**Hand-over after the visit to the county fire brigade**

The brigade wants a remotely piloted quadcopter that flies into burning halls, car parks and tunnels ahead of its crews. It has to show where the fire is and whether anyone is lying there. Kiln operators asked us for the same thing. We would sell it direct to brigades and plant inspectors, about 100 a year.

What they need:

- Ten minutes of flight in air at 200 °C, through smoke, soot, sparks and dripping water.
- Live thermal and colour pictures, also in the dark, to the 5.8 GHz ground station they own.
- Lift for another 0.1 kg sensor in the nose.
- It must run on the packs they already charge: lithium polymer, 14.8 V, 2.8 Ah, 105 x 35 x 30 mm, 215 g, with XT60 plugs. Packs are changed at the roadside without tools.
- Ready to fly, it lies in a vehicle drawer of 550 x 550 mm, 180 mm high. Crews have no time to set it up in the dark.
- No more than 2.2 kg with packs, since one firefighter carries it with other kit.
- A bad landing may put 100 N on one foot. It must fly again afterwards.
- The motors must be dead while hands are inside. The pilot also needs a way to stop them that does not depend on the flight computer.

Cost aim: 9,000 euros built, cameras included, and no more than 40,000 euros of tooling in all.

The maker is a small drone firm. It has its own lathes, mills, printers, paint booth and electronics bench. Around it are the usual suppliers of sheet work, castings, rubber, springs, plastics and foam mouldings, composites, optics, gears, circuit boards and wiring looms.

The designer's answer:

## What ten minutes at 200 °C asks for

The packs, cameras and electronics must stay below limits of roughly 55 to 85 °C in air at 200 °C. Ten minutes is short, so I slow the heat down and store what gets in.

The lift case is 1.8 kg plus the 0.1 kg sensor: 1.9 x 9.81 / 4 = 4.7 N per rotor in hover, on average. With the sensor 160 mm ahead of the centre, each front rotor carries about 4.9 N. The arms are sized for 13 N of thrust, more than the motors' peak torque should give, and for 100 N on one foot.

## Main choices

| Question | Chosen | Rejected, and why |
|---|---|---|
| Place of the motors | In insulated pods, propellers on the motor shafts | In the body, with shafts and gears: 4 x 15 W x 600 s = 36 kJ would arise beside the packs, enough to heat their 430 g by about 80 K |
| Rotors | 190 mm propellers, axes 300 mm apart | 230 mm at 320 mm fills the 550 mm drawer, and the tips reach the body wall |
| Arms | Fixed | Folding: hinges would break the insulation, and the drawer does not need them |
| Heat shield | Thick insulation, painted white | Foil alone reflects radiation but does not keep out hot air |
| Packs | Two in parallel, 83 Wh; a third must join them | One holds 41 Wh: about 7.5 minutes, even at the 330 W of a craft 215 g lighter |

The tips span 300 + 190 = 490 mm each way. At blade height they pass the body's corner facets by about 7 mm, so a 203 mm propeller would almost touch.

## The insulated shell

The shell is polyimide aerogel foam. Its walls are 14.5 to 15 mm thick at the body's sides and ends, away from the arm sockets. The belly is 10 mm in the middle and about 5.5 mm along its lower side edges. The nose is only 7 mm thick on its right side, seen from the front. Pod walls are over 7 mm at the sides, about 5 mm above the motor and under its heat store, and 4 mm where the mount's socket reaches into the arm.

One level seam at the height of the spars divides body and arms, so their castings draw straight from the mould. Soft foam, squeezed from 4 to 3 mm, seals hatch, antenna and spars.

## Pod, spar and root

Each motor sits on a milled mount that clamps a 14 x 0.7 mm aluminium tube. The spar's section modulus is 93 mm³.

| Load | Spar, lever 116 mm | Mount's neck, 17 mm, 30 mm³ |
|---|---|---|
| 13 N thrust | 16 MPa, sag 0.15 mm | 7 MPa |
| 100 N landing | 125 MPa | 57 MPa |

Cold, both are well below the 275 MPa yield of 6061-T6. After long use at 200 °C that falls to about 100 MPa, so the spar's temperature at a hot landing must be worked out, and its wall thickened if need be. A phenolic bush separates the spar from its root block. The block is screwed between two plates 31 mm apart, which take the arm's moment as push and pull.

Motor loss is taken as 15 W, or 9 kJ in ten minutes. Under each mount lies a ring of erythritol in graphite that melts at 118 °C and takes 2.3 kJ. I estimate that the windings end near 183 °C, so I buy motors wound for 240 °C.

## Thrust and energy

| Per rotor, on average | Needed | Available |
|---|---|---|
| Torque, hot hover | 0.073 N m (estimate) | 0.12 rated, 0.165 peak |
| Speed, hot hover | 11,500 rpm (estimate) | 1,100 x 14.8 = 16,300 unloaded |

The motor's own bearings carry the lift. At 1.8 kg hover takes 400 W, so ten minutes use 67 of the 83 Wh. With the sensor that becomes 400 x (1.9 / 1.8)^1.5 = 434 W, or 72 Wh.

## Cold gas, and a hot nose

A 16 g CO2 cartridge feeds a 0.15 mm orifice in an evaporator on the top plate. A servo pulses the valve. It gives 0.06 N m rated, against an estimated 0.04 needed.

As a heat sink this is poor: nearly 90 g of cartridge, valve and servo for roughly 4 kJ. I fitted it because the gas then flows out through nose and pods and pushes smoke back. The cartridge is 88 mm long and the room above the top plate about 54 mm high, so it lies between the packs.

Cameras and transmitter give off 4.7 W, or 2.8 kJ in ten minutes. Three 1 kJ heat stores that melt at 58 °C are bonded to them. The transmitter alone gives 2.5 W x 600 s = 1.5 kJ to its one store, which must grow by half. The thermal camera looks through chalcogenide glass, because germanium turns opaque above 100 °C.

## Hatch and stop circuit

Two quarter-turn latches release the roof hatch over packs and cartridge. A magnet in each latch closes a reed switch of its own, and each reed switch has its own drive switch. The two drive switches lie in series, and each conducts only while its reed switch is closed and the receiver's own on/off output is on. With a single pair, a reed switch stuck closed would leave only the radio's stop, and a drive switch failed closed would leave neither. None of these signals passes through the flight controller.

## Pieces and processes

At 100 a year, tools go only where the shape needs them. Diagonal arms are alike, so two hands of cover serve four arms.

| Pieces | Material | Process and what it asks |
|---|---|---|
| Shell, belly, chin, hatch, nose panels, arm covers | Polyimide aerogel foam, white silicone paint | Cast in moulds; draft, mostly 1° |
| Feet | Silicone | Moulded round a bought stud |
| Propellers | PPS-GF40 | Injection moulded; edges 0.8 mm thick, measured along the axis |
| Motor mounts, root blocks | Aluminium 6061-T6 | Milled |
| Spars | Aluminium 6061-T6 tube | Sawn, drilled |
| Manifold | Aluminium 6061-T6 | Turned, drilled |
| Adapters, dome nuts | Aluminium 7075-T6 | Turned |
| Thermal breaks | Phenolic laminate | Turned |
| Carrier, top plate, valve lever and link | Aluminium 5052-H32 | Laser cut |
| Frames, nose bracket, tube clips, latch cams | PA12 | Powder printed; holes that let powder out |
| Latch bodies, knobs, bezels, vent cowl | Heat-resistant resin | Resin printed |
| Seals; vent filter | Silicone foam; carbon felt | Laser cut |
| Circuit boards | FR4 | Etched, soldered |

Motors, controllers, radios, cameras, packs, valve, servo, heat stores, windows and fasteners are bought.

## Wires, assembly, service

Three phase leads and a 3 mm gas tube run through each spar. A foam ring filled with sealant closes its inner end. The motor's plug is soldered on after the leads are drawn through, and must come off again to change a motor.

The controller stack goes on the carrier first. Then come the arms, top plate, tray, valve, lower covers, feet and upper covers, belly, canopy with nose, and propellers. For service, the seam's sealant is cut; four screws and four plugs then free the canopy.

## Check against the brief

| Target | Verdict |
|---|---|
| Ten minutes at 200 °C | Missed on energy with two packs: with wiring and sensor it may weigh 2.05 kg, and hover then takes about 486 W and 81 of 83 Wh, which leaves no reserve. A third pack must replace the whole gas system, about 0.12 kg with manifold and tubes. Each motor then loses about 15 x (2.19 / 1.9)^2 = 20 W, and its windings may pass the 200 °C at which the logger calls for a landing, so each pod's heat store must take 5 W x 600 s = 3 kJ more: 0.04 kg in all, and pods about 10 mm deeper. That makes 2.05 - 0.12 + 0.215 + 0.04 = 2.19 kg, which takes 537 W and 89 of 124 Wh. All temperatures are estimates, still to be tested |
| Smoke, soot, sparks, drips | To be tested. The 0.5 mm gap round each motor shaft stays open under its adapter; once the gas is gone, it needs a shield, and the nose vent has only its felt filter to hold smoke back |
| Thermal and colour pictures, dark, 5.8 GHz | To be tested for range. Thermal camera, two colour cameras, lamp and transmitter are fitted. The transmitter switches between the cameras, so thermal and colour are not seen at once; the brigade has yet to say whether that will do |
| 0.1 kg sensor | Lift met: at 2.19 kg a front rotor needs about 0.088 of the 0.12 N m rated; no screw holes or window are provided for it yet; the nose must get both once the sensor is chosen |
| Packs, no tools | Met: two latches, two straps, two plugs; the third pack adds a strap and a plug |
| Drawer 550 x 550 x 180 | Met: 490 x 490 x 153, or at most 163 high with the deeper pods |
| 2.2 kg | To be weighed: 1.8 kg estimated. Adding up pieces comes nearer 1.9 kg before wiring, which eats into flight time; with the third pack and larger heat stores it is about 2.19 kg, sensor included, which leaves only 10 g. The third pack's strap and socket and the transmitter's larger store take 8 g of that, before the pack's leads and fuse, so the chassis must be lightened |
| 100 N on one foot | To be tested. Spar and mount hold by calculation when cold, which is not yet shown for hot ones; the foot, and the air probe 7 mm above ground, are unproven |
| Motors dead, separate stop | Met by the circuit's layout, even with one reed switch or one drive switch stuck closed: the hatch comes off only with both latches open, and each latch cuts the current by itself. The radio's stop opens both drive switches, since one may fail closed |
| Cost and tooling | Not costed: 13 moulds and the bought parts must be quoted before release. Printed and laser-cut chassis parts, bought motors and shared arm covers serve it |

Weak spots that stay open:

- The belly's edges and the nose's right wall are thin. The heat they let in must be worked out, and the walls thickened if it is too much.
- The arm's first bending mode is at most about 130 Hz, from 86 N/mm and 0.13 kg. The rotors pass it while spinning up, at 7,800 rpm or less; if a run-up shows strong shaking there, the rotors must be balanced better, since a stiffer spar would lift the mode toward hover speed.
- A full cartridge reaches the burst disc's 200 bar at 55 °C, so a stuck valve late in a flight may vent it. Hands may be at the hatch by then; this risk leaves with the cartridge.

Open points, not yet in the model that follows:

- Before release: the exchange of gas for a third pack, with its fit under the latches and between two packs that stand 26 mm apart, while it is 30 mm thick, its socket and fuse on the power board, the motors' extra heat, the deeper pods, the transmitter's larger store, the lighter chassis and the shaft gaps.
- Later: the sensor's place.

design.py (build123d, millimetres) builds the pieces and their assembly, and ends with product, the parts list, where each made piece names the folder of its shop programs. Its other words: bodies: what moves as one, the first standing still; joins: how the copies of a body hold; joints: a tree, each at 0 in the pose drawn; after: joints that move first; holds_by: the pair that keeps a setting, or hand, or load; stops: copies that meet at the end of a range; loops: pins that close a linkage; cables: drawn only; order: each copy with the way it comes from, and how far; show: about six seconds of the product at work; comes_out: pulls right out; yearly: how many are made in a year; spec: the ratings, loads, sizes and flows of such a product; drives: what moves each axis; tools: tool points with their payload; balances: it walks, flies, swims or balances. Part 1 of 3:

FILE: design.py
"""Heat-resistant inspection quadcopter: a cooled aerogel body, and four insulated pods whose motors carry the propellers on their own shafts."""

import math
from functools import cache

from build123d import *


# ---- Layout. The nose points to -y. In an arm's own frame the origin is where the axes of rotor and spar meet, and x runs to the body.
ROTOR = 150  # half the rotor spacing
SEAM = 44  # height of the spars and of the seam round the insulation
ARM_ANGLE = 35
DRAFT = 1
GAP = 0.3  # between castings
SEAM_GROOVE = 0.9  # under the edge of shell and upper covers, for the bead of sealant
ARMS = [Location((sx * ROTOR, sy * ROTOR, SEAM), (0, 0, heading)) for sx, sy, heading in ((-1, -1, ARM_ANGLE), (1, -1, 180 - ARM_ANGLE), (1, 1, 180 + ARM_ANGLE), (-1, 1, -ARM_ANGLE))]
ARM_NAMES = ["front left", "front right", "rear right", "rear left"]
HANDS = [1, -1, 1, -1]  # diagonal arms are alike; 1: the middle of the body lies on the arm's +y side

# ---- Insulation. A plan is an octagon, given by its side corner and its end corner.
BODY_PLAN, BODY_EDGE = ((71, 76), (54, 118)), 5
ROOM_PLAN, ROOM_CORNER = ((56.5, 73), (44, 103)), 4  # walls of 15
SHOULDER = [(80, 108), (65, 125), (45, 131)]  # half the roof's section, x and z
ROOF_END = [(125, 120), (106, 135)]  # y and z
KEEL = [(80, 31), (45, 12)]  # half the belly's section
KEEL_END = [(125, 25), (106, 10)]
KEEL_STEP, KEEL_STEP_WIDTH = 2.5, 72
BELLY_FLOOR = 24.5
HATCH_PLAN, HATCH_CORNER, HATCH_SEAT = ((57, 73), (40, 113)), 5, 111
HATCH_ROWS = [(-116, 123, 128), (-108, 125, 134), (-97, 126, 137), (-65, 126, 134), (-25, 126, 130), (25, 126, 130), (65, 125, 132), (95, 124, 133), (107, 123, 131), (116, 121, 127)]  # y, z at the edge, z of the crown
HATCH_CROWN, HATCH_BLEND = 32, 30
HATCH_HOLLOW = (34, 88, 4)  # half width, half length and depth
SCOOP_FLOOR, SCOOP_X, SCOOP_LENGTH = 126, 37, 44
NOSE_HALF, NOSE_FRONT, NOSE_BOTTOM, NOSE_EDGE = 44.5, -196, 33, 3
NOSE_TOP_ROOT, NOSE_TOP_FRONT, NOSE_BLEND = 124, 121, 2
PANEL, PANEL_SPLIT, PANEL_SPIGOT, PANEL_EDGE = 11, 10, 3, 2.5
NOSE_JOINT = NOSE_FRONT + PANEL
TUNNEL_X, TUNNEL_TOP = (-32, 37.5), 105
WIDE_X, NARROW_X, UPPER_Z, LOWER_Z = -17, 27, 88, 61
OPENINGS = {"thermal": (WIDE_X, UPPER_Z, 30), "pilot": (WIDE_X, LOWER_Z, 18), "colour": (NARROW_X, UPPER_Z, 24), "lamp": (NARROW_X, LOWER_Z, 24)}  # x, z, diameter
WINDOW_SET, WINDOW_T, WINDOW_LEDGE, WINDOW_PLAY, WINDOW_MOUTH = 3, 2, 1.5, 0.6, 1.2
BEZEL_T, BEZEL_RING, APERTURE, PORT_D, PORT_T = 4, 11, 6, 10, 1  # round the colour cameras' lenses
COWL_X, COWL_TOP, COWL_WALL, COWL_ROOT = (9, 41), 126.5, 1, -122
FILTER = (6, 6)  # depth and free thickness
VENT_AT, VENT_D = (25, -166), 8  # spent gas leaves here
POD_D, POD_TOP, POD_EDGE = 48, 38, 4
POD_STEP_AT, POD_STEP = 16, 0.3  # the line round each pod
ARM_WIDTH, ARM_HALF_DEPTH, ARM_EDGE, ARM_LOWER_EDGE = 26, 18, 3, 2
FLARE_NOSE_SIDE, FLARE_BODY_SIDE, POD_BLEND, ROOT_BLEND = 8, 4, 2.5, 4
ROOT_FLANGE, ROOT_DEPTH = (-38, 0.5), (0.4, 4.4)  # an arm cover's flange, along and into the corner facet
SPIGOT_WIDTH, SPIGOT_HALF_DEPTH, SPIGOT_END = 22, 14, 111  # an arm cover's tongue in the body wall
FOOT_D, FOOT_TIP, FOOT_FLANK = 36, 2.5, 33
FOOT_CORE = [(11, 0), (31, 0), (14.5, -12.5), (11.5, -12.5)]  # diameter and z
FOOT_SLOT = (7, 1.4, -3.5)  # width, height and z; the hollow breathes through it
ANTENNA_Y, ANTENNA_D, ANTENNA_TOP = -75, 10, 153
ANTENNA_HOLE = (14, 16)  # at the roof and at its flared mouth: the hatch may tilt on its way
LATCH_X, KNOB_SIZE, KNOB_LIP = 45, (8, 12, 12), 3

# ---- Seals of soft silicone foam, each squeezed by a quarter
FOAM_T, FOAM_SQUEEZED = 4, 3
GASKET_W = 2.5
ANTENNA_SEAL_D, ANTENNA_SEAL_BORE, COLLAR_WALL = 22, 9.6, 1.2
ROOT_HOLE, ROOT_SEAL = 20, (21.6, 13.4)  # the spar's way through the body wall; the seal's free outside and bore

# ---- Motor and its mount in the pod
MOTOR_Z, MOTOR_D, MOTOR_L, MOTOR_BASE = -1, 27.8, 33, 6
STATOR_D, STATOR_L = 22, 16
SHAFT_D, SHAFT_SLIDE, SHAFT_L = 4, 3.98, 17  # the motor's own shaft; above the bell it is f7, and slides into the adapter's H7
FLAT_AT, FLAT_L, FLAT_DEPTH = 44.5, 6, 0.5
MOTOR_HOLES = [(8, 0), (-8, 0), (0, 9.5), (0, -9.5)]  # 16 x 19 motor base, M3
MOTOR_VENTS = (9.5, 4.8)  # radius and diameter
MOTOR_LEADS = (3, 15, 2.6)  # above the base, out from the axis, and apart
MOTOR_ROOM, SHAFT_WAY = 1, 5  # above the bell; the hole in the pod's roof, by which the spent coolant leaves
MOUNT_D, MOUNT_FLOOR, MOUNT_BLEND, MOUNT_RELIEF = 32, 4, 6, (8, 1)  # the relief clears the lower end of the shaft
MOUNT_UNDER = MOTOR_Z - MOUNT_FLOOR
PILOT_D, RIM_TOP, RIM_END = MOTOR_D + 0.1, MOTOR_Z + 3, 7  # the mount's rim centres motor and upper cover, and is open toward the leads
HEAD_SEAT = (6.5, 2)  # the motor screws' heads are sunk, clear of the heat store
BOSS_D, BOSS_THREAD, BOSS_DRILL = 8, 6.5, 9  # M4 for the foot
STORE = (MOUNT_D, BOSS_D + 1, 8)  # a heat store lies against the underside of each mount: outside, bore, height
STORE_SQUEEZE = 0.3  # by the lower cover
SOCKET_D, SOCKET_START, SOCKET_FLOOR, SOCKET_END, SOCKET_HALF, SOCKET_TOP = 14.05, 17, 18, 30, 8.5, 6.8
LEAD_WAY = (9, 1)  # through the socket's floor: diameter and z
LUG_HALF, LUG_TOP, CLAMP_AT, SLIT, SLIT_FLOOR = 5, 12, (25, 9.3), 1, 4
LOCK_AT, LOCK_L, KEEL_HALF = 23, 4, 3
LEAD_IN = 0.3

# ---- Spar and its root in the body
SPAR_D, SPAR_WALL, SPAR = 14, 0.7, (SOCKET_FLOOR, 131.5)
KEEL_DEPTH = SPAR_D / 2 - SPAR_WALL + LOCK_L  # the lock screw's tip ends flush with the spar's bore, clear of the leads
SNOUT_AT, SNOUT_D = 117, 21
BREAK_D, BREAK_L, BREAK_FLANGE, BOND = 18, 16, 1, 0.04  # BOND: play on a diameter, for the adhesive
BLOCK_HALF, BLOCK_SIDE, BLOCK_FRONT, BLOCK_BACK = 15.5, 15, 124.5, SNOUT_AT + BREAK_L
BLOCK_NOTCH, BLOCK_FILLET = 9, 2.5
BLOCK_BOLT_AT, BLOCK_BOLT_Y, BLOCK_BOLT_HOLE = 127.5, 12, 8
PIN_AT, PIN_D, PIN_L, PIN_HOLE = 126, 1.5, 5, 1.6
LEAD_SEAL = (14.6, 6.6)  # foam in the spar's inner end, squeezed by a quarter: free outside, and the bore for leads and tube
LEADS_IN_SPAR, TUBE_IN_SPAR, PROBE_IN_SPAR = [(-1.9, 1.1), (0, 2.2), (1.9, 1.1)], (0, -1.6), (2.4, -0.8)  # y and z at the pod

# ---- Rotor
ADAPTER_Z, ADAPTER_D, ADAPTER_H, STUD_D, STUD_L = 40, 13, 12, 5, 16  # M5 propeller stud
ADAPTER_BORE, ADAPTER_CHAMFER, STUD_PLAIN = 10, 1.8, 6
HUB_D, HUB_H, HUB_CORES = 17, 8, (5.3, 2.8)
DOG_D, DOG_L, DOG_IN, DOG_PITCH = 2, 6, 3.5, 9.2  # two pins in the adapter drive the hub
PROP_Z = ADAPTER_Z + ADAPTER_H + HUB_H / 2
PROP_POSE = -12
BLADE = [(7, 8.4, 28, 4.1), (14, 13, 33, 3.4), (26, 19, 34, 2.7), (42, 22, 27, 2.3), (60, 21, 21, 2), (78, 17, 16.5, 1.8), (90, 11, 14.5, 1.5), (95, 5, 14, 1.3)]  # radius, width in plan, angle, thickness: 190 x 145 pitch
BLADE_EDGE = 0.8  # the thinnest edge that fills
NUT_FLANGE_D, NUT_FLANGE_T, NUT_D, NUT_NECK, NUT_H, NUT_TIP = 18, 1.5, 13, 7, 20, 3.5
NUT_SLOPE, NUT_FLANK = 1.5, 24
NUT_THREAD, NUT_DRILL, TOMMY_D, TOMMY_AT = 9.5, 11.5, 2, 15.5  # tommy hole
FOOT_STUD_FLATS, FOOT_STUD_L, FOOT_STUD_IN = 7, 8, 5

# ---- Plates and frames
PLATE_T = 1.2
CARRIER_TOP, DECK_Z = SEAM - BLOCK_HALF, SEAM + BLOCK_HALF
CARRIER_Z, DECK_TOP = CARRIER_TOP - PLATE_T, DECK_Z + PLATE_T
PLATE_PLAN, WAIST = ((55.5, 71), (41, 94)), (50, 56)
CABLE_WAYS = [(-13, 13, -48, -16), (-11, 11, 22, 50), (20, 39, 16, 38), (-39, -20, 16, 38)]  # x from and to, y from and to
LINER = 1.2
PLATE_WINDOW = [(26, 79), (9, 57)]  # half of it
POSTS, POST_D = [(sx * 45, sy * 30) for sx in (-1, 1) for sy in (-1, 1)], 7
TRAY, FRAME_T = [(35, -100), (35, -82.5), (48, -82.5), (48, 82.5), (33, 82.5), (33, 95)], 2  # half its plan
FRONT_SEAT, REAR_SEAT, SEAT_HALF, SEAT_H = (42.5, -78), (28, 88), 3.5, 6.5  # screws hold the tray's ends down, beside the pack plugs and the valve
TRAY_SCREWS = [(side * x, y) for x, y in (FRONT_SEAT, REAR_SEAT) for side in (-1, 1)]
TRAY_RIB, REAR_RIB_H = 3, 11
CLINCH_HOLE = 4.2  # M3 self-clinching nut
FRAME_FLOOR = DECK_TOP + FRAME_T
CHANNEL_HALF, RAIL = 11.8, 7
RIM_PLAN, RIM_T = ((51, 71), (39, 96.5)), 4
RIM_Z = HATCH_SEAT - RIM_T
RIM_WEB, RIM_WEB_T = [(62, 0), (62, -3), (15, -9)], 1.5  # half its side view, y and z
PILLAR_L, PILLAR_FLATS, PILLAR_STUD, LUG_T = 40, 5.5, 6, 4
SLEEVE_AT, SLEEVE_L, SLEEVE_WALL = 6, 33, 0.4
PILLAR_TOP = DECK_TOP + PILLAR_L
SPINE_HALF, SPINE_RIB, SPINE_T, SPINE_DEPTH = 6, 1.8, 2, 8
LATCH_TUBE_D, LATCH_STEM_D, LATCH_SQUARE, LATCH_FLANGE, LATCH_FLANGE_T, KNOB_COLLAR = 11, 7, 5, 8.5, 2.5, 1.5
CAM_T, CAM_REACH, CAM_WIDTH, CAM_TAIL = 4, 8.3, 8, (10.5, 4)
CAM_Z = RIM_Z - CAM_T
CAM_RAMP = (1.5, 1.5)  # where it ends, and its rise: more than the seals lift the hatch
MAGNET_D, MAGNET_T, MAGNET_AT = 3, 1.5, 5.7
REED, REED_Y, REED_GAP, REED_LEDGE = (3, 14, 3), -5, 0.5, 1.5  # under the cam and beside the magnet's axis, where the field runs along the reed
REED_Z = CAM_Z - REED_GAP - REED[2]
ORING_CORD, ORING_GLAND = 2, 1.6

# ---- Packs and cooling
PACK, PACK_X, PACK_Y, PACK_Z = (35, 105, 30), 30.5, 14.5, 68
BAY_PAD, BAY_STOP = (5.5, 4.5), (2, 6, 1.5)  # a foam pad, free and squeezed, takes up packs of 104 to 107.5; the stops' thickness, height and lead-in
BAY = (PACK_Y - PACK[1] / 2 - BAY_PAD[1], PACK_Y + PACK[1] / 2)
STRAP_W, STRAP_T, STRAP_Y, STRAP_Z = 16, 1, 5, 65
CARTRIDGE_D, CARTRIDGE_L, CARTRIDGE_Z, NECK_D, NECK_THREAD = 22, 88, 80, 9.525, 8  # 3/8-24 UNF
VALVE_Y, VALVE_MOUTH, VALVE_FOOT = 77, 15, 72
VALVE_SCREWS = [(-13, VALVE_Y - 4), (-13, VALVE_Y + 7)]
SADDLE_Y, SADDLE_T = 19.5, 3
BURST_PORT, BURST_Z, BURST_THREAD = 11, 3, 4  # behind the valve, and always open to the cartridge
SERVO_X, SERVO_Z, SERVO_HOLES = 26, 82, (-8.6, 19.2)
CRANK, CRANK_SHUT, VALVE_TURN = 12, 55, 70
LEVER_T, LEVER_TOP, LEVER_RADII, LINK_T, SQUARE = 3, 97, (5.5, 3.2), 1.5, 4
TUBE_Z, TUBE_D = 65, 3
MANIFOLD_D, MANIFOLD_H, MANIFOLD_NECK_H, MANIFOLD_FLANGE, MANIFOLD_SCREWS = 15, 14, 9, (24, 4), 19.2
CHAMBER_D, CHAMBER_L, PLUG_D, PLUG_L = 9, 20, 10, 4  # M10 x 1
MANIFOLD_PORTS, MANIFOLD_PORT_Z, PORT_THREAD = (225, 315, 45, 135, 270), -7, 4
BARB_THREAD, BARB_HEX, BARB_TAIL, BARB_BORE = 3, 2, 5, 1.2
FITTING_L, LINE_D, LINE_BORE, LINE_SEAT = 9, 1.6, 0.5, 5
VALVE_PORT, ORIFICE = 8, 0.15  # it passes 1 g/s of liquid or 0.4 g/s of gas, and leaves under 0.4 bar in the tubes
CLIP_EYE, CLIP_PEG = (12.5, 35, 50), (16.5, 3)  # the eye that leads a tube to its spar, and the peg's x and diameter

# ---- Electronics
BOARD_T, BOARD_CORNER = 1.6, 2
STACK, STACK_SPACER, ESC_SIZE, FC_SIZE = 30.5, 3, (42, 48), 36  # 30.5 mm controller stack, M3
GROMMET_D, GROMMET_NECK, GROMMET_UNDER, GROMMET_OVER = 6, 4.2, 3, 2
ESC_Z = CARRIER_TOP + STACK_SPACER
FC_Z = ESC_Z + BOARD_T + STACK_SPACER + GROMMET_UNDER
GAP_PAD = (21, 17, 2.3)  # drawn free; the transistors squeeze it to 2
BAROMETER, STATIC_PORT, STATIC_D = (-9, 8), (-33, 8), 2
ESC_PAD_Y, PHASE_PADS = 22, (9, 12.5, 16)
POWER_AT, POWER_SIZE, POWER_HOLES = (0, -74, 68), (76, 54), (68, 46)
XT60_AT, XT60_PITCH, XT60_H = [(-22, 2), (22, 2)], 7.2, 24  # 20 mm of finger room at both wide faces
XT90, XT90_PITCH, XT90_MOUTH, XT90_GRIP = (21, 29, 10.5), 10.9, 25, 12  # its pins stand in the middle of the board
MR30, MR30_PITCH, MR30_AT = (22, 5.5, 13.4), 3.5, (150, 24)  # mated, on edge behind each spar
POWER_SOCKETS = {"J4": (-33.5, -15.5, 2), "J5": (21, 23, 6), "J6": (-22, -23, 4), "J7": (22, -23, 3), "J8": (33.5, -15.5, 2), "J9": (-21, 23, 3)}  # x, y, ways: receiver, controller, transmitter, lamp, right and left latch sensor; no two neighbours take the same plug
LOGGER_AT, LOGGER_SIZE, LOGGER_HOLES, SPACER_M2 = (39, 0, 31.5), (31, 50), (25, 44), 3
LOGGER_SOCKETS = {"J1": (0, -21, 4, 0), "J2": (0, 21, 3, 0), "J3": (11.5, -11, 2, -90), "J4": (11.5, 0, 2, -90), "J5": (11.5, 11, 2, -90)}  # x, y, ways, turn: controller, servo, three thermocouples
SOCKET_H = 7
VTX_Y, VTX_SIZE, VTX_CAN, VTX_HOLES = -118, 28, (15, 13, 3), 20  # 20 mm stack, M2
SHELF_Z, SHELF_T = 52, 1.5
VTX_Z, VTX_INPUTS = SHELF_Z + SHELF_T + SPACER_M2, (-5.2, 0, 5.2)
RECEIVER_AT, RECEIVER_SIZE = (-27.5, 74), (13, 20, 4)
PROBE_D, PROBE_L, AIR_PROBE, PACK_PROBE = 2.5, 16, (35, 29), (PACK_X, 50)
JUNCTION_D, JUNCTION_L = 0.8, 5  # the air probe's bare wires and their bead stand in the air under the belly
JACK_Z, SMA, ANTENNA_Z = TUNNEL_TOP - SPINE_T, 6.35, 109  # SMA, 1/4-36
BRACKET_Y, BRACKET_T, BRACKET_X, BRACKET_Z = -160, 3, (-30, 35.5), (46, 101)
NOSE_POST_X, NOSE_POST_D, BRACKET_SCREWS = 2, 8, (75, 90)  # the key passes over the transmitter's heat store
LENS_Y = NOSE_FRONT + WINDOW_SET + WINDOW_T + 1
CAMERA_CORES = {"thermal": 21, "pilot": 14, "colour": 14}
CAMERA_SCREWS = {"thermal": 15, "pilot": 10, "colour": 10}
LAMP_SIZE, LAMP_HOLES, LAMP_PADS, REFLECTOR_H = (17, 29), 23, [(-5.5, 5.5), (5.5, 5.5)], 11
LAMP_Y = LENS_Y + REFLECTOR_H + BOARD_T  # the board's back
NOSE_STORE, NOSE_STORE_CLEAR = (16, 24, 9.4), 0.5  # heat stores on cameras and transmitter: their size, and their distance from the bracket

ON_FLOOR = (Align.CENTER, Align.CENTER, Align.MIN)
HANGING = (Align.CENTER, Align.CENTER, Align.MAX)


def spot(place, x=0, y=0, z=0):
    """A point of a frame, in the product's coordinates."""
    return tuple(round(v, 3) for v in (place * Pos(x, y, z)).position)


def way(place, x=0, y=0, z=0):
    """A direction of a frame, in the product's coordinates."""
    return tuple(round(v, 5) for v in (place * Pos(x, y, z)).position - place.position)


def grid(width, length, x=0, y=0):
    return [(x + sx * width / 2, y + sy * length / 2) for sx in (-1, 1) for sy in (-1, 1)]


def both_sides(half):
    return [*half, *((-u, v) for u, v in reversed(half))]


def octagon(plan, inset=0):
    (a, b), (c, d) = plan
    a, b, c, d = a - inset, b - inset / 5, c - inset * 2 / 3, d - inset
    return [(a, -b), (a, b), (c, d), (-c, d), (-a, b), (-a, -b), (-c, -d), (c, -d)]


def rounded_outline(points, radius):
    with BuildSketch() as outline:
        Polygon(*points, align=None)
        fillet(outline.vertices(), radius)
    return outline.sketch


def half_section(points):
    """The sketch of a round piece: (diameter, z) points."""
    with BuildSketch(Plane.XZ) as section:
        Polygon(*[(d / 2, z) for d, z in points], align=None)
    return section.sketch


def drafted(sketch, z, height, taper=DRAFT):
    """A plan raised from z, or hung from it if height is negative, that narrows as it goes."""
    with BuildPart() as prism:
        extrude(sketch, abs(height), dir=(0, 0, 1), taper=taper)
    return Pos(0, 0, z) * (prism.part if height > 0 else prism.part.mirror(Plane.XY))


def pad(x0, x1, y0, y1, radius):
    with BuildSketch() as outline:
        with Locations(((x0 + x1) / 2, (y0 + y1) / 2)):
            RectangleRounded(x1 - x0, y1 - y0, radius)
    return outline.sketch


def disc(d):
    with BuildSketch() as outline:
        Circle(d / 2)
    return outline.sketch


MOUNT_BOLTS = [spot(arm, BLOCK_BOLT_AT, side * BLOCK_BOLT_Y)[:2] for arm in ARMS for side in (-1, 1)]
PILLARS = [bolt for bolt in MOUNT_BOLTS if abs(bolt[0]) > WAIST[0]]  # at the outer holes, the pillars that carry the canopy screw into the root blocks


# ======== Insulation: polyimide aerogel, gelled in its mould and dried supercritically
# A sprayed skin of white silicone paint closes its pores and reflects radiant heat.


def body_half(section, end, side):
    """The body's outside above (1) or below (-1) the seam."""
    with BuildSketch() as plan:
        Polygon(*octagon(BODY_PLAN), align=None)
    with BuildPart() as half:
        add(drafted(plan.sketch, SEAM, side * 100))
        for plane, profile in ((Plane.XZ, section), (Plane.YZ, end)):
            with BuildSketch(plane):
                Polygon(*both_sides([(profile[0][0], SEAM - side), *profile]), align=None)
            extrude(amount=130, both=True, mode=Mode.INTERSECT)
        fillet([e for e in half.edges() if abs(e.center().Z - SEAM) > 1], BODY_EDGE)
    return half.part


@cache
def nose_skin():
    """Hood and chin as one."""
    lean = math.tan(math.radians(DRAFT))
    top, root = NOSE_TOP_ROOT + 2, -BODY_PLAN[1][1]
    slope = (NOSE_TOP_ROOT - NOSE_TOP_FRONT) / (root - NOSE_JOINT)
    with BuildPart() as nose:
        with BuildSketch(Plane.YZ):
            Polygon((NOSE_JOINT, NOSE_BOTTOM), (root + 4, NOSE_BOTTOM), (root + 4, NOSE_TOP_ROOT + 4 * slope), (NOSE_JOINT, NOSE_TOP_FRONT), align=None)
        extrude(amount=NOSE_HALF + 1, both=True)
        with BuildSketch(Plane.XZ):
            Polygon(*both_sides([(NOSE_HALF - lean * (SEAM - NOSE_BOTTOM + 1), NOSE_BOTTOM - 1), (NOSE_HALF, SEAM), (NOSE_HALF - lean * (top - SEAM), top)]), align=None)
        extrude(amount=1 - NOSE_FRONT, mode=Mode.INTERSECT)
        fillet([e for e in nose.edges() if e.length > 50 and abs(e.tangent_at().Y) > 0.9 and abs(e.center().Z - SEAM) > 1], NOSE_EDGE)
    return nose.part


def on_facet(along, into):
    """A point of the body's corner facet, from its side corner, in the frame of an arm."""
    side, end = ((ARMS[0].inverse() * Pos(-x, -y, SEAM)).position for x, y in BODY_PLAN)
    heading = (side - end).normalized()
    return side + heading * along + Vector(heading.Y, -heading.X) * into


def facet_patch(start, end, outer, inner):
    with BuildSketch() as patch:
        Polygon(on_facet(start, outer), on_facet(start, inner), on_facet(end, inner), on_facet(end, outer), align=None)
    return patch.sketch


def arm_sockets(side):
    """What each arm takes out of the body wall: the cover's flange and tongue, the seat of its seal, and room for the root block."""
    recess = drafted(facet_patch(ROOT_FLANGE[0] - GAP, ROOT_FLANGE[1] + GAP, -3, ROOT_DEPTH[1] + GAP), 0, side * (ARM_HALF_DEPTH + GAP + ROOT_BLEND * (side > 0)))
    with BuildPart() as sockets:
        for arm, hand in zip(ARMS, HANDS):
            add(arm * (recess if hand > 0 else recess.mirror(Plane.XZ)))
            add(arm * drafted(pad(90, SPIGOT_END + 2 * GAP, -SPIGOT_WIDTH / 2 - GAP, SPIGOT_WIDTH / 2 + GAP, 1), 0, side * (SPIGOT_HALF_DEPTH + GAP)))
            add(arm * along_x(ROOT_HOLE, SPIGOT_END, SNOUT_AT))
            add(arm * drafted(pad(SNOUT_AT - BREAK_FLANGE - GAP, 132, -SNOUT_D / 2 - 1.5, SNOUT_D / 2 + 1.5, 1), 0, side * (SNOUT_D / 2 + 1)))
            add(arm * drafted(pad(BLOCK_FRONT - 1.5, 132, -BLOCK_SIDE - 1.5, BLOCK_SIDE + 1.5, 1), 0, side * (BLOCK_HALF + 1)))
    return sockets.part


@cache
def shell_room():
    """The inside of the body shell and its hood."""
    with BuildPart() as room:
        add(drafted(rounded_outline(octagon(ROOM_PLAN), ROOM_CORNER), SEAM, HATCH_SEAT - SEAM))
        add(drafted(pad(*TUNNEL_X, NOSE_JOINT - 8, -95, 3), SEAM, TUNNEL_TOP - SEAM))
        add(arm_sockets(1))
    return room.part


def make_body_shell():
    with BuildPart() as shell:
        add(body_half(SHOULDER, ROOF_END, 1))
        add(nose_skin() & block(-NOSE_HALF - 1, NOSE_HALF + 1, NOSE_FRONT, 0, SEAM, ANTENNA_TOP))
        fillet([e for e in shell.edges(Select.NEW) if e.center().Z > SEAM + 1], NOSE_BLEND)
        chamfer([e for e in shell.faces().sort_by(Axis.Z)[0].edges() if e.center().Y > NOSE_JOINT + 1], SEAM_GROOVE)
        add(shell_room(), mode=Mode.SUBTRACT)
        add(drafted(rounded_outline(octagon(HATCH_PLAN, -GAP), HATCH_CORNER + GAP), HATCH_SEAT, 30, -DRAFT), mode=Mode.SUBTRACT)
        with Locations((*VENT_AT, TUNNEL_TOP - 1)):
            Cone(VENT_D / 2, VENT_D / 2 + 0.5, 25, align=ON_FLOOR, mode=Mode.SUBTRACT)
    return shell.part


@cache
def belly_room():
    with BuildPart() as room:
        add(drafted(rounded_outline(octagon(ROOM_PLAN), ROOM_CORNER), SEAM, BELLY_FLOOR - SEAM))
        add(arm_sockets(-1))
        for at, d in ((AIR_PROBE, PROBE_D), (STATIC_PORT, STATIC_D)):  # for the air thermocouple and the barometer's port
            with Locations((*at, BELLY_FLOOR)):
                Cylinder(d / 2 + 0.1, 15, align=HANGING)
    return room.part


def make_belly():
    with BuildPart() as belly:
        add(body_half(KEEL, KEEL_END, -1))
        with BuildSketch(Plane.XZ):
            with Locations((0, KEEL[-1][1] - KEEL_STEP)):
                Trapezoid(KEEL_STEP_WIDTH + 20, 2 * KEEL_STEP, 12, align=(Align.CENTER, Align.MIN))
        extrude(amount=130, both=True, mode=Mode.SUBTRACT)
        add(belly_room(), mode=Mode.SUBTRACT)
    return belly.part


def make_chin():
    with BuildPart() as chin:
        add(nose_skin())
        split(bisect_by=Plane.XY.offset(SEAM), keep=Keep.BOTTOM)
        split(bisect_by=Plane.XZ.offset(BODY_PLAN[1][1]))
        for x in (TUNNEL_X[0] + GAP, TUNNEL_X[1] - GAP - 6):  # keys that locate it in the hood
            add(drafted(pad(x, x + 6, BRACKET_Y + 6, -BODY_PLAN[1][1] - 4, 2), SEAM, 1.5))
    return chin.part


def hatch_well(height):
    """The hatch's sides, carried on upward."""
    return drafted(rounded_outline(octagon(HATCH_PLAN), HATCH_CORNER), HATCH_SEAT, height, -DRAFT)


@cache
def hatch_roof():
    """The hatch's top, with its scoops."""
    with BuildPart() as roof:
        for y, edge, crown in HATCH_ROWS:
            with BuildSketch(Plane.XZ.offset(-y)) as row:
                Polygon(*both_sides([(62, HATCH_SEAT - 1), (62, edge), (HATCH_CROWN, crown)]), align=None)
                fillet([v for v in row.vertices() if abs(v.X) < 60], HATCH_BLEND)
        loft()
        for side in (-1, 1):
            scoop = pad(*sorted((side * SCOOP_X, side * 80)), -SCOOP_LENGTH / 2, SCOOP_LENGTH / 2, 12)
            add(drafted(scoop, SCOOP_FLOOR, 8, -50), mode=Mode.SUBTRACT)
    return roof.part


LATCHES = [Location((LATCH_X, 0, 0)), Location((-LATCH_X, 0, 0), (0, 0, 180))]


def hatch_outline(inset):
    with BuildSketch() as outline:
        add(rounded_outline(octagon(HATCH_PLAN), HATCH_CORNER))
        offset(amount=-inset)
    return outline.sketch


def make_hatch():
    wide, long, deep = HATCH_HOLLOW
    with BuildPart() as hatch:
        add(hatch_roof())
        add(hatch_well(30), mode=Mode.INTERSECT)
        split(bisect_by=Plane.XY.offset(HATCH_SEAT + FOAM_SQUEEZED))
        add(drafted(hatch_outline(GASKET_W + 2 * GAP), HATCH_SEAT + FOAM_SQUEEZED, -FOAM_SQUEEZED))  # the gasket lies round this
        add(drafted(pad(-wide, wide, -long, long, 10), HATCH_SEAT, deep, 10), mode=Mode.SUBTRACT)
        with Locations((LATCH_X, 0, HATCH_SEAT), (-LATCH_X, 0, HATCH_SEAT)):
            Cone(LATCH_TUBE_D / 2 + 0.6, LATCH_TUBE_D / 2 + 0.1, 27, align=ON_FLOOR, mode=Mode.SUBTRACT)
        with Locations((0, ANTENNA_Y, HATCH_SEAT + deep)):
            Cone(ANTENNA_HOLE[1] / 2, ANTENNA_HOLE[0] / 2, 22, align=ON_FLOOR, mode=Mode.SUBTRACT)
        for latch in LATCHES:  # seats for the latches' flanges
            add(latch * drafted(pad(wide - LATCH_X - 3, LATCH_FLANGE + 3, -CAM_TAIL[0] - GAP, CAM_TAIL[0] + GAP, 2), HATCH_SEAT, LATCH_FLANGE_T), mode=Mode.SUBTRACT)
    return hatch.part


def make_hatch_gasket():
    """Bonded under the hatch's edge; it lands on the rim and on the shell's ledge."""
    with BuildPart() as gasket:
        with BuildSketch():
            add(hatch_outline(GAP))
            add(hatch_outline(GAP + GASKET_W), mode=Mode.SUBTRACT)
        extrude(amount=FOAM_T)
    return gasket.part


def make_antenna_seal():
    """Stretched round the antenna, and bonded to the collar of the canopy frame. The hatch only lands on it, and lifts off freely."""
    return ring(ANTENNA_SEAL_D, ANTENNA_SEAL_BORE, FOAM_T)


def make_root_seal():
    """Stretched over the spar; shell and belly close round it."""
    return ring(*ROOT_SEAL, FOAM_T)


def make_lead_seal():
    """Squeezed into the spar round the leads and the coolant tube, and filled with sealant: no air passes between pod and body."""
    return ring(*LEAD_SEAL, FOAM_T)


def make_pack_pad():
    with BuildPart() as cushion:
        Box(PACK[0], BAY_PAD[0], FOAM_T, align=(Align.CENTER, Align.MIN, Align.MIN))
    return cushion.part


def panel(x0, x1, openings):
    """A front panel, standing where it stands on the nose."""
    lean = math.tan(math.radians(DRAFT))
    edge = lambda x, z: math.copysign(NOSE_HALF - lean * abs(z - SEAM), x) if abs(x) == NOSE_HALF else x
    with BuildPart() as tile:
        with BuildSketch(Plane.XZ.offset(-NOSE_JOINT)) as outline:
            Polygon(*[(edge(x, z), z) for x, z in ((x0, NOSE_BOTTOM), (x1, NOSE_BOTTOM), (x1, NOSE_TOP_FRONT), (x0, NOSE_TOP_FRONT))], align=None)
            fillet(outline.vertices(), NOSE_EDGE)
        extrude(amount=PANEL, taper=DRAFT / 2)
        fillet(tile.faces().sort_by(Axis.Y)[0].edges(), PANEL_EDGE)
        left, right = max(x0, TUNNEL_X[0]) + 2, min(x1, TUNNEL_X[1]) - 2
        with BuildSketch(Plane.XZ.offset(-NOSE_JOINT)):
            with Locations(((left + right) / 2, SEAM + GAP + 2)):
                RectangleRounded(right - left, 4, 1)  # tongue that locates it on the chin
        extrude(amount=-PANEL_SPIGOT)
        for x, z, d in (OPENINGS[name] for name in openings):
            with Locations(Plane.XZ.offset(-NOSE_FRONT).location * Pos(x, z)):
                CounterBoreHole(d / 2 - WINDOW_LEDGE, d / 2, WINDOW_SET + WINDOW_T, PANEL)
        chamfer([e for wire in tile.faces().sort_by(Axis.Y)[0].inner_wires() for e in wire.edges()], WINDOW_MOUTH)
    return tile.part


def make_wide_panel():
    return panel(-NOSE_HALF, PANEL_SPLIT - GAP / 2, ("thermal", "pilot"))


def make_narrow_panel():
    return panel(PANEL_SPLIT + GAP / 2, NOSE_HALF, ("colour", "lamp"))


def make_vent_cowl():
    """High-temperature resin; open toward the front."""
    x, width, length = sum(COWL_X) / 2, COWL_X[1] - COWL_X[0], COWL_ROOT - NOSE_JOINT
    with BuildPart() as cowl:
        with Locations((x, NOSE_JOINT + length / 2, COWL_TOP)):
            Box(width, length, 10, align=HANGING)
        fillet(cowl.faces().sort_by(Axis.Z)[-1].edges().filter_by(Axis.Y), COWL_WALL)
        with Locations((x, NOSE_JOINT, COWL_TOP - COWL_WALL)):  # the duct, from the vent forward
            Box(width - 2 * COWL_WALL, 2 * (VENT_AT[1] + VENT_D - NOSE_JOINT), 10, align=HANGING, mode=Mode.SUBTRACT)
        add(block(COWL_X[0] + COWL_WALL, COWL_X[1] - COWL_WALL, VENT_AT[1] + VENT_D + COWL_WALL, COWL_ROOT - COWL_WALL, TUNNEL_TOP, COWL_TOP - COWL_WALL), mode=Mode.SUBTRACT)  # hollow behind the duct
        add(nose_skin(), mode=Mode.SUBTRACT)
    return cowl.part


def make_vent_filter():
    """Carbon felt, squeezed in the cowl's mouth: it lets the gas out, and keeps soot and sparks from coming in."""
    with BuildPart() as strip:
        Box(COWL_X[1] - COWL_X[0] - 2 * COWL_WALL, *FILTER, align=(Align.CENTER, Align.MIN, Align.MIN))
    return strip.part


def bezel(name):
    """Black high-temperature resin; the small window is bedded in its back."""
    d = OPENINGS[name][2] - WINDOW_PLAY
    with BuildPart() as shade:
        revolve(half_section([(PORT_D + 0.3, 0), (d, 0), (d, BEZEL_T), (d - 3, BEZEL_T), (BEZEL_RING + 1, BEZEL_T - 1.5), (BEZEL_RING + 1, BEZEL_T - 0.8), (BEZEL_RING - 1, BEZEL_T - 0.8), (APERTURE, PORT_T + 0.8), (APERTURE, PORT_T), (PORT_D + 0.3, PORT_T)]).faces())
    return shade.part


def make_pilot_bezel():
    return bezel("pilot")


def make_colour_bezel():
    return bezel("colour")


def root_cove():
    """The blend from the top of an arm up into the body's corner facet."""
    start, end = on_facet(ROOT_FLANGE[0], 0), on_facet(ROOT_FLANGE[1], 0)
    wall = ROOT_DEPTH[0] + 2 * GAP
    with BuildPart() as cove:
        with BuildSketch(Plane(end + Vector(0, 0, ARM_HALF_DEPTH), x_dir=on_facet(0, 1) - on_facet(0, 0), z_dir=start - end)):
            Polygon((wall - ROOT_BLEND + 0.6, -1), (wall + 1, -1), (wall + 1, ROOT_BLEND), (wall - ROOT_BLEND + 0.6, ROOT_BLEND), align=None)
            with Locations((wall - ROOT_BLEND - GAP / 2, ROOT_BLEND)):
                Circle(ROOT_BLEND - 0.05, mode=Mode.SUBTRACT)
        extrude(amount=(end - start).length)
    return cove.part


def cover_skin(pod_height, pod_edge, arm_edge):
    """Pod and arm on one side of the seam, flared into the body's corner facet."""
    upper = pod_height > ARM_HALF_DEPTH
    facet = Plane(origin=on_facet(0, 1), z_dir=on_facet(0, 0) - on_facet(0, 1))
    with BuildPart() as pod:
        add(drafted(disc(POD_D - 2 * POD_STEP), 0, pod_height))
        fillet(pod.edges().sort_by(Axis.Z)[-1], pod_edge)
    with BuildPart() as skin:
        with BuildSketch() as plan:
            Rectangle(SPIGOT_END, ARM_WIDTH, align=(Align.MIN, Align.CENTER))
            add(facet_patch(-50, 15, 1.2, 25))
            for side, radius in ((-1, FLARE_NOSE_SIDE), (1, FLARE_BODY_SIDE)):
                fillet([v for v in plan.vertices() if v.X > 50 and abs(v.Y - side * ARM_WIDTH / 2) < 0.01], radius)
            if not upper:
                Circle(POD_D / 2)
                fillet([v for v in plan.vertices() if 0 < v.X < POD_D], POD_BLEND)
        extrude(amount=ARM_HALF_DEPTH, dir=(0, 0, 1), taper=DRAFT)
        top = skin.faces().sort_by(Axis.Z)[-1]
        fillet([e for e in top.edges() if e.length < 140 and abs(e.center().X) > 1 and facet.to_local_coords(e.center()).Z > -3], arm_edge)
        if upper:
            add(root_cove() & drafted(skin.faces().sort_by(Axis.Z)[-1].moved(Pos(0, 0, -ARM_HALF_DEPTH)), ARM_HALF_DEPTH, ROOT_BLEND))
        split(bisect_by=facet)
        if upper:
            add(pod.part.rotate(Axis.Z, 180))
            fillet([e for e in skin.edges(Select.NEW) if e.center().Z > 1], POD_BLEND)
            add(drafted(disc(POD_D), 0, POD_STEP_AT))
            chamfer([e for e in skin.faces().sort_by(Axis.Z)[0].edges() if facet.to_local_coords(e.center()).Z > 0.1], SEAM_GROOVE)
        add(drafted(facet_patch(*ROOT_FLANGE, *ROOT_DEPTH), 0, ARM_HALF_DEPTH + ROOT_BLEND * upper))
        add(drafted(pad(90, SPIGOT_END, -SPIGOT_WIDTH / 2, SPIGOT_WIDTH / 2, 2), 0, SPIGOT_HALF_DEPTH))
    return skin.part


def cover_room(side):
    """The room for motor, mount and spar above (1) or below (-1) the seam, built upward."""
    half = SOCKET_HALF + 0.6
    with BuildPart() as room:
        add(drafted(pad(0, SOCKET_END + 1, -half, half, 2), 0, (LUG_TOP if side > 0 else SOCKET_HALF) + GAP))
        with BuildSketch(Plane.YZ):
            Circle(SPAR_D / 2 + 0.05)
        extrude(amount=SPIGOT_END + 5)
        if side > 0:
            add(drafted(disc(MOUNT_D + 2 * GAP), 0, MOTOR_Z + MOTOR_L + MOTOR_ROOM))
            Cone(SHAFT_WAY / 2 + 0.7, SHAFT_WAY / 2, POD_TOP, align=ON_FLOOR)
        else:
            add(drafted(disc(MOUNT_D + 3 * GAP), 0, STORE[2] - MOUNT_UNDER - STORE_SQUEEZE))
            add(drafted(pad(0, SOCKET_END + 1, -KEEL_HALF - 2, KEEL_HALF + 2, 1), 0, KEEL_DEPTH + GAP))
            with Locations((LOCK_AT, 0)):
                Cone(2.8, 2.5, KEEL_DEPTH + 2.5, align=ON_FLOOR)  # for the lock screw's head
            Cone(BOSS_D / 2 + 0.6, BOSS_D / 2 + 0.25, ARM_HALF_DEPTH, align=ON_FLOOR)
    return room.part


@cache
def make_upper_cover_a():
    with BuildPart() as cover:
        add(cover_skin(POD_TOP, POD_EDGE, ARM_EDGE))
        add(cover_room(1), mode=Mode.SUBTRACT)
    return cover.part


@cache
def make_lower_cover_a():
    with BuildPart() as cover:
        add(cover_skin(ARM_HALF_DEPTH, ARM_LOWER_EDGE, ARM_LOWER_EDGE))
        add(cover_room(-1), mode=Mode.SUBTRACT)
        mirror(about=Plane.XY, mode=Mode.REPLACE)
    return cover.part


def make_upper_cover_b():
    return mirror(make_upper_cover_a(), about=Plane.XZ)


def make_lower_cover_b():
    return mirror(make_lower_cover_a(), about=Plane.XZ)


def foot_slot(reach):
    width, height, z = FOOT_SLOT
    return block(-width / 2, width / 2, -reach, -FOOT_CORE[0][0] / 2 - 2, z - height / 2, z + height / 2)


def make_foot():
    """Moulded over the hexagon of its stud and into its thread; it holds up the lower cover. The top face lies on z = 0."""
    height = SEAM - ARM_HALF_DEPTH
    with BuildPart() as foot:
        with BuildSketch(Plane.XZ):
            with BuildLine():
                tip = CenterArc((0, FOOT_TIP - height), FOOT_TIP, -90, 90 - FOOT_FLANK)
                Polyline(tip @ 0, (0, 0), (FOOT_D / 2, 0), tip @ 1)
            make_face()
        revolve()
        revolve(half_section(FOOT_CORE).faces(), mode=Mode.SUBTRACT)
        add([make_foot_stud(), foot_slot(FOOT_D)], mode=Mode.SUBTRACT)
    return foot.part


# ======== Arms and rotors

ALONG_ARM = Rot(0, 90, 0)  # lays a piece's z along the arm


def along_x(d, x0, x1, y=0, z=0):
    """A round bar or bore that lies along x."""
    return Solid.make_cylinder(d / 2, x1 - x0, Plane((x0, y, z), z_dir=(1, 0, 0)))


def along_y(d, y0, y1, x=0, z=0):
    return Solid.make_cylinder(d / 2, y1 - y0, Plane((x, y0, z), z_dir=(0, 1, 0)))


def block(x0, x1, y0, y1, z0, z1):
    return Solid.make_box(x1 - x0, y1 - y0, z1 - z0, Plane((x0, y0, z0)))


def lead_in(d, z, outward, along):
    """The two points of a chamfered corner at (d, z), from the face to the diameter."""
    return [(d + 2 * LEAD_IN * outward, z), (d, z + LEAD_IN * along)]


def mount_plan():
    with BuildSketch() as plan:
        Circle(MOUNT_D / 2)
        Rectangle(SOCKET_END, 2 * SOCKET_HALF, align=(Align.MIN, Align.CENTER))
        fillet([v for v in plan.vertices() if 0 < v.X < MOUNT_D / 2 - 1], MOUNT_BLEND)
    return plan.sketch


def make_motor_mount():
    """Clamped on the spar. It carries the motor and the foot, and leads the motor's heat into the store under its floor."""
    with BuildPart() as mount:
        extrude(Pos(0, 0, MOUNT_UNDER) * mount_plan(), RIM_TOP - MOUNT_UNDER, dir=(0, 0, 1))
        revolve(half_section([(0, RIM_TOP), *lead_in(PILOT_D, RIM_TOP, 1, -1), (PILOT_D, MOTOR_Z), (0, MOTOR_Z)]).faces(), mode=Mode.SUBTRACT)
        add(block(RIM_END, SOCKET_START, -MOUNT_D, MOUNT_D, MOTOR_Z, LUG_TOP), mode=Mode.SUBTRACT)
        with BuildSketch(Plane.YZ.offset(SOCKET_START)):  # the socket, with its keel below and its clamp lug above
            Polygon(*both_sides([(KEEL_HALF, -KEEL_DEPTH), (SOCKET_HALF, MOUNT_UNDER), (SOCKET_HALF, SOCKET_TOP), (LUG_HALF, SOCKET_TOP), (LUG_HALF, LUG_TOP)]), align=None)
        extrude(amount=SOCKET_END - SOCKET_START, dir=(1, 0, 0))
        with Locations((0, 0, MOUNT_UNDER)):
            Cylinder(BOSS_D / 2, ARM_HALF_DEPTH + MOUNT_UNDER, align=HANGING)
        with BuildSketch():
            Polygon(*[(x, d / 2) for d, x in ((0, SOCKET_END), *lead_in(SOCKET_D, SOCKET_END, 1, -1), (SOCKET_D, SOCKET_FLOOR), (0, SOCKET_FLOOR))], align=None)
        revolve(axis=Axis.X, mode=Mode.SUBTRACT)
        add(along_x(LEAD_WAY[0], SOCKET_START - 0.5, SOCKET_FLOOR, z=LEAD_WAY[1]), mode=Mode.SUBTRACT)
        with Locations((0, 0, MOTOR_Z)):
            Cylinder(MOUNT_RELIEF[0] / 2, MOUNT_RELIEF[1], align=HANGING, mode=Mode.SUBTRACT)
        with Locations(*[(x, y, MOUNT_UNDER) for x, y in MOTOR_HOLES]):
            Cylinder(1.7, MOUNT_FLOOR, align=ON_FLOOR, mode=Mode.SUBTRACT)
            Cylinder(HEAD_SEAT[0] / 2, HEAD_SEAT[1], align=ON_FLOOR, mode=Mode.SUBTRACT)
        with Locations((0, 0, -ARM_HALF_DEPTH)):
            Cylinder(2, BOSS_THREAD, align=ON_FLOOR, mode=Mode.SUBTRACT)  # M4
            Cylinder(1.65, BOSS_DRILL, align=ON_FLOOR, mode=Mode.SUBTRACT)
        with Locations((LOCK_AT, 0, 0)):
            Cylinder(1, KEEL_DEPTH, align=HANGING, mode=Mode.SUBTRACT)  # M2; the screw's tip keys the spar
        add(along_y(2.5, -LUG_HALF, 0, *CLAMP_AT), mode=Mode.SUBTRACT)  # M2.5
        add(along_y(2.7, 0, LUG_HALF, *CLAMP_AT), mode=Mode.SUBTRACT)
        add(block(SOCKET_START, SOCKET_END, -SLIT / 2, SLIT / 2, SLIT_FLOOR, LUG_TOP), mode=Mode.SUBTRACT)
    return mount.part


def ring(outer, bore, length):
    with BuildPart() as sleeve:
        Cylinder(outer / 2, length, align=ON_FLOOR)
        Hole(bore / 2)
    return sleeve.part

def make_spar():
    """Starts at z = 0, at the pod. The motor's leads and its coolant tube run through it."""
    with BuildPart() as spar:
        add(ring(SPAR_D, SPAR_D - 2 * SPAR_WALL, SPAR[1] - SPAR[0]))
        add(along_x(2.1, 0, SPAR_D, z=LOCK_AT - SPAR[0]), mode=Mode.SUBTRACT)
        add(along_x(PIN_HOLE, -SPAR_D, 0, z=PIN_AT - SPAR[0]), mode=Mode.SUBTRACT)
    return spar.part


BREAK_SEAT = SPAR[1] - SNOUT_AT
BREAK_OUTSIDE = [(SNOUT_D, -BREAK_FLANGE), (SNOUT_D, 0), (BREAK_D - BOND, 0), *lead_in(BREAK_D - BOND, BREAK_L, -1, -1)[::-1]]
BREAK_INSIDE = [*lead_in(SPAR_D + BOND, -BREAK_FLANGE, 1, 1), (SPAR_D + BOND, BREAK_SEAT), (SPAR_D - 2 * SPAR_WALL, BREAK_SEAT), (SPAR_D - 2 * SPAR_WALL, BREAK_L)]


def make_thermal_break():
    with BuildPart() as bush:
        revolve(half_section(BREAK_OUTSIDE + BREAK_INSIDE[::-1]).faces())
        add(along_x(PIN_HOLE, -BREAK_D, 0, z=PIN_AT - SNOUT_AT), mode=Mode.SUBTRACT)
    return bush.part


def block_section():
    """A tube with four lugs, seen along the arm."""
    with BuildSketch() as section:
        Rectangle(2 * BLOCK_SIDE, 2 * BLOCK_HALF)
        for turn in range(0, 360, 90):
            with BuildSketch(mode=Mode.PRIVATE) as notch:
                Polygon((-BLOCK_NOTCH, 0), (BLOCK_NOTCH, 0), (BLOCK_NOTCH, SNOUT_D), (-BLOCK_NOTCH, SNOUT_D), align=None)
                Circle(SNOUT_D / 2, mode=Mode.SUBTRACT)
                fillet(notch.vertices().group_by(Axis.Y)[0], BLOCK_FILLET)
            add(notch.sketch.rotate(Axis.Z, turn), mode=Mode.SUBTRACT)
    return section.sketch


def make_root_block():
    """Bonded and pinned to the spar, and screwed between carrier and top plate."""
    with BuildPart() as root:
        extrude(Plane.YZ.offset(BLOCK_FRONT) * block_section(), BLOCK_BACK - BLOCK_FRONT, dir=(1, 0, 0))
        add(along_x(SNOUT_D, SNOUT_AT, BLOCK_FRONT))
        with BuildSketch():  # seat of the thermal break
            Polygon(*[(x, d / 2) for d, x in ((0, SNOUT_AT), *lead_in(BREAK_D, SNOUT_AT, 1, 1), (BREAK_D, BLOCK_BACK), (0, BLOCK_BACK))], align=None)
        revolve(axis=Axis.X, mode=Mode.SUBTRACT)
        with Locations(*[(BLOCK_BOLT_AT, y, z) for y, z in grid(2 * BLOCK_BOLT_Y, 2 * BLOCK_HALF - BLOCK_BOLT_HOLE)]):
            Cylinder(1.5, BLOCK_BOLT_HOLE, mode=Mode.SUBTRACT)  # M3
        with Locations((PIN_AT, 0)):
            Cylinder(PIN_HOLE / 2, BLOCK_HALF, align=ON_FLOOR, mode=Mode.SUBTRACT)
    return root.part


ADAPTER_OUTSIDE = [(ADAPTER_D - 2 * ADAPTER_CHAMFER, 0), (ADAPTER_D, ADAPTER_CHAMFER), (ADAPTER_D, ADAPTER_H), (STUD_D, ADAPTER_H), (STUD_D, ADAPTER_H + STUD_L - 0.6), (STUD_D - 1.2, ADAPTER_H + STUD_L)]


def make_adapter():
    """The stud's thread is left-handed on the clockwise rotors, so that the drag tightens the nut. Its pins let the propeller hold the shaft against the tommy bar."""
    with BuildPart() as adapter:
        revolve(half_section([*ADAPTER_OUTSIDE, (0, ADAPTER_H + STUD_L), (0, ADAPTER_BORE), (SHAFT_D, ADAPTER_BORE), *lead_in(SHAFT_D, 0, 1, 1)[::-1]]).faces())
        add(along_x(3, 0, ADAPTER_D, z=FLAT_AT - ADAPTER_Z), mode=Mode.SUBTRACT)  # M3
        with Locations(*[(0, side * DOG_PITCH / 2, ADAPTER_H) for side in (-1, 1)]):
            Cylinder(DOG_D / 2, DOG_IN, align=HANGING, mode=Mode.SUBTRACT)
    return adapter.part


NUT_SHOULDER = (2 * NUT_TIP * math.cos(math.radians(22)), NUT_H - NUT_TIP * (1 - math.sin(math.radians(22))))  # where the tip's ball meets the flank


def make_dome_nut():
    with BuildPart() as nut:
        with BuildSketch(Plane.XZ):
            with BuildLine():
                Polyline((0, NUT_H), (0, 0), (NUT_FLANGE_D / 2, 0), (NUT_FLANGE_D / 2, NUT_FLANGE_T), (NUT_D / 2, NUT_FLANGE_T + NUT_SLOPE), (NUT_D / 2, NUT_NECK))
                flank = RadiusArc((NUT_D / 2, NUT_NECK), (NUT_SHOULDER[0] / 2, NUT_SHOULDER[1]), -NUT_FLANK)
                RadiusArc(flank @ 1, (0, NUT_H), -NUT_TIP)
            make_face()
        revolve()
        Cylinder(STUD_D / 2, NUT_THREAD, align=ON_FLOOR, mode=Mode.SUBTRACT)  # M5
        Cylinder(2.1, NUT_DRILL, align=ON_FLOOR, mode=Mode.SUBTRACT)
        add(along_y(TOMMY_D, -NUT_D, NUT_D, z=TOMMY_AT), mode=Mode.SUBTRACT)
    return nut.part


def blade_edges(width, angle):
    """Leading and trailing edge of a blade's section, as (y, z)."""
    rise = math.tan(math.radians(angle))
    return (0.45 * width, 0.45 * width * rise), (-0.55 * width, -0.55 * width * rise)


@cache
def make_propeller_ccw():
    with BuildPart() as blade:
        for radius, width, angle, thickness in BLADE:
            (y0, z0), (y1, z1) = blade_edges(width, angle)
            land = BLADE_EDGE / 2
            with BuildSketch(Plane.YZ.offset(radius)):
                with BuildLine():
                    Spline((y0, z0 + land), (0.1 * width, 0.1 / 0.45 * z0 + thickness - BLADE_EDGE), (y1, z1 + land))
                    Spline((y0, z0 - land), (0, -BLADE_EDGE), (y1, z1 - land))
                    Line((y0, z0 + land), (y0, z0 - land))
                    Line((y1, z1 + land), (y1, z1 - land))
                make_face()
        loft()
    with BuildPart() as propeller:
        revolve(half_section([(STUD_D + 0.1, -HUB_H / 2), (HUB_D - 0.2, -HUB_H / 2), (HUB_D, 0), (HUB_D - 0.2, HUB_H / 2), (STUD_D + 0.1, HUB_H / 2)]).faces())
        add([blade.part.rotate(Axis.Z, turn) for turn in (0, 180)])
        with Locations((0, 0, -HUB_H / 2)):
            with Locations(*grid(HUB_CORES[0] * math.sqrt(3), HUB_CORES[0])):
                Cone(HUB_CORES[1] / 2, HUB_CORES[1] / 2 - 0.1, HUB_H - 2, align=ON_FLOOR, mode=Mode.SUBTRACT)  # cored from below
            with GridLocations(0, DOG_PITCH, 1, 2):
                Cone(DOG_D / 2 + 0.15, DOG_D / 2 + 0.05, HUB_H - 2, align=ON_FLOOR, mode=Mode.SUBTRACT)  # for the adapter's pins
    return propeller.part


def make_propeller_cw():
    return mirror(make_propeller_ccw(), about=Plane.XZ)


# ======== Chassis


def plate_outline():
    """What carrier and top plate have in common."""
    with BuildSketch() as outline:
        add(rounded_outline(octagon(PLATE_PLAN), 4))
        with Locations(*MOUNT_BOLTS):
            Circle(1.6, mode=Mode.SUBTRACT)
        for side in (-1, 1):
            add(rounded_outline([(x, side * y) for x, y in both_sides(PLATE_WINDOW)][::side], 4), mode=Mode.SUBTRACT)
    return outline.sketch


def make_carrier():
    with BuildPart() as carrier:
        with BuildSketch():
            add(plate_outline())
            with Locations(*POSTS):
                Circle(POST_D / 2 + 0.4, mode=Mode.SUBTRACT)
            with Locations(*grid(STACK, STACK)):
                Circle(1.7, mode=Mode.SUBTRACT)
            with Locations(*grid(*LOGGER_HOLES, *LOGGER_AT[:2])):
                Circle(1.2, mode=Mode.SUBTRACT)
            with Locations(AIR_PROBE):
                Circle(2.5, mode=Mode.SUBTRACT)
            for window in ((-47, -23, -20, 20), (24, 47, -15, 15), (-22, 22, 24, 51), (-22, 22, -51, -24)):
                add(pad(*window, 5), mode=Mode.SUBTRACT)
            with GridLocations(75, 96, 2, 2):
                RectangleRounded(21, 18, 5, mode=Mode.SUBTRACT)
        extrude(amount=PLATE_T)
    return carrier.part


def make_top_plate():
    x0, x1 = CABLE_WAYS[2][:2]
    with BuildPart() as plate:
        with BuildSketch():
            add(plate_outline())
            with Locations(*POSTS):
                Circle(1.7, mode=Mode.SUBTRACT)
            with Locations(*TRAY_SCREWS):
                Circle(CLINCH_HOLE / 2, mode=Mode.SUBTRACT)
            with GridLocations(MANIFOLD_SCREWS, 0, 2, 1):
                Circle(1.1, mode=Mode.SUBTRACT)
            Circle(MANIFOLD_D / 2 + 0.2, mode=Mode.SUBTRACT)
            with GridLocations(2 * CLIP_PEG[0], 2 * CLIP_EYE[1], 2, 2):
                Circle(CLIP_PEG[1] / 2 + 0.1, mode=Mode.SUBTRACT)
            add([pad(*window, 4) for window in CABLE_WAYS], mode=Mode.SUBTRACT)
            with BuildSketch(mode=Mode.SUBTRACT):
                add([pad(x0, x1, a, b, 4) for a, b in ((-60, -31), (-26, 11), (43, 60))])
                add(pad(WAIST[0], 70, -WAIST[1], WAIST[1], 6))
                mirror(about=Plane.YZ)
        extrude(amount=PLATE_T)
    return plate.part


def make_lower_frame():
    """Bonded into the belly; its posts hang from the top plate."""
    x, y = POSTS[-1]
    with BuildPart() as frame:
        with BuildSketch(Plane.XY.offset(BELLY_FLOOR)):
            with Locations((-x, 0), (x, 0)):
                RectangleRounded(6, 112, 2)
            with Locations((0, -y - 8), (0, y + 8)):
                Rectangle(2 * x, 6)
        extrude(amount=2)
        with Locations(*[(*post, BELLY_FLOOR) for post in POSTS]):
            Cylinder(POST_D / 2, DECK_Z - BELLY_FLOOR, align=ON_FLOOR)
        chamfer(frame.edges().group_by(Axis.Z)[-1], 0.5)
        with Locations(*[(*post, DECK_Z) for post in POSTS]):
            Hole(2)  # M3 inserts; open below, for the powder
    return frame.part
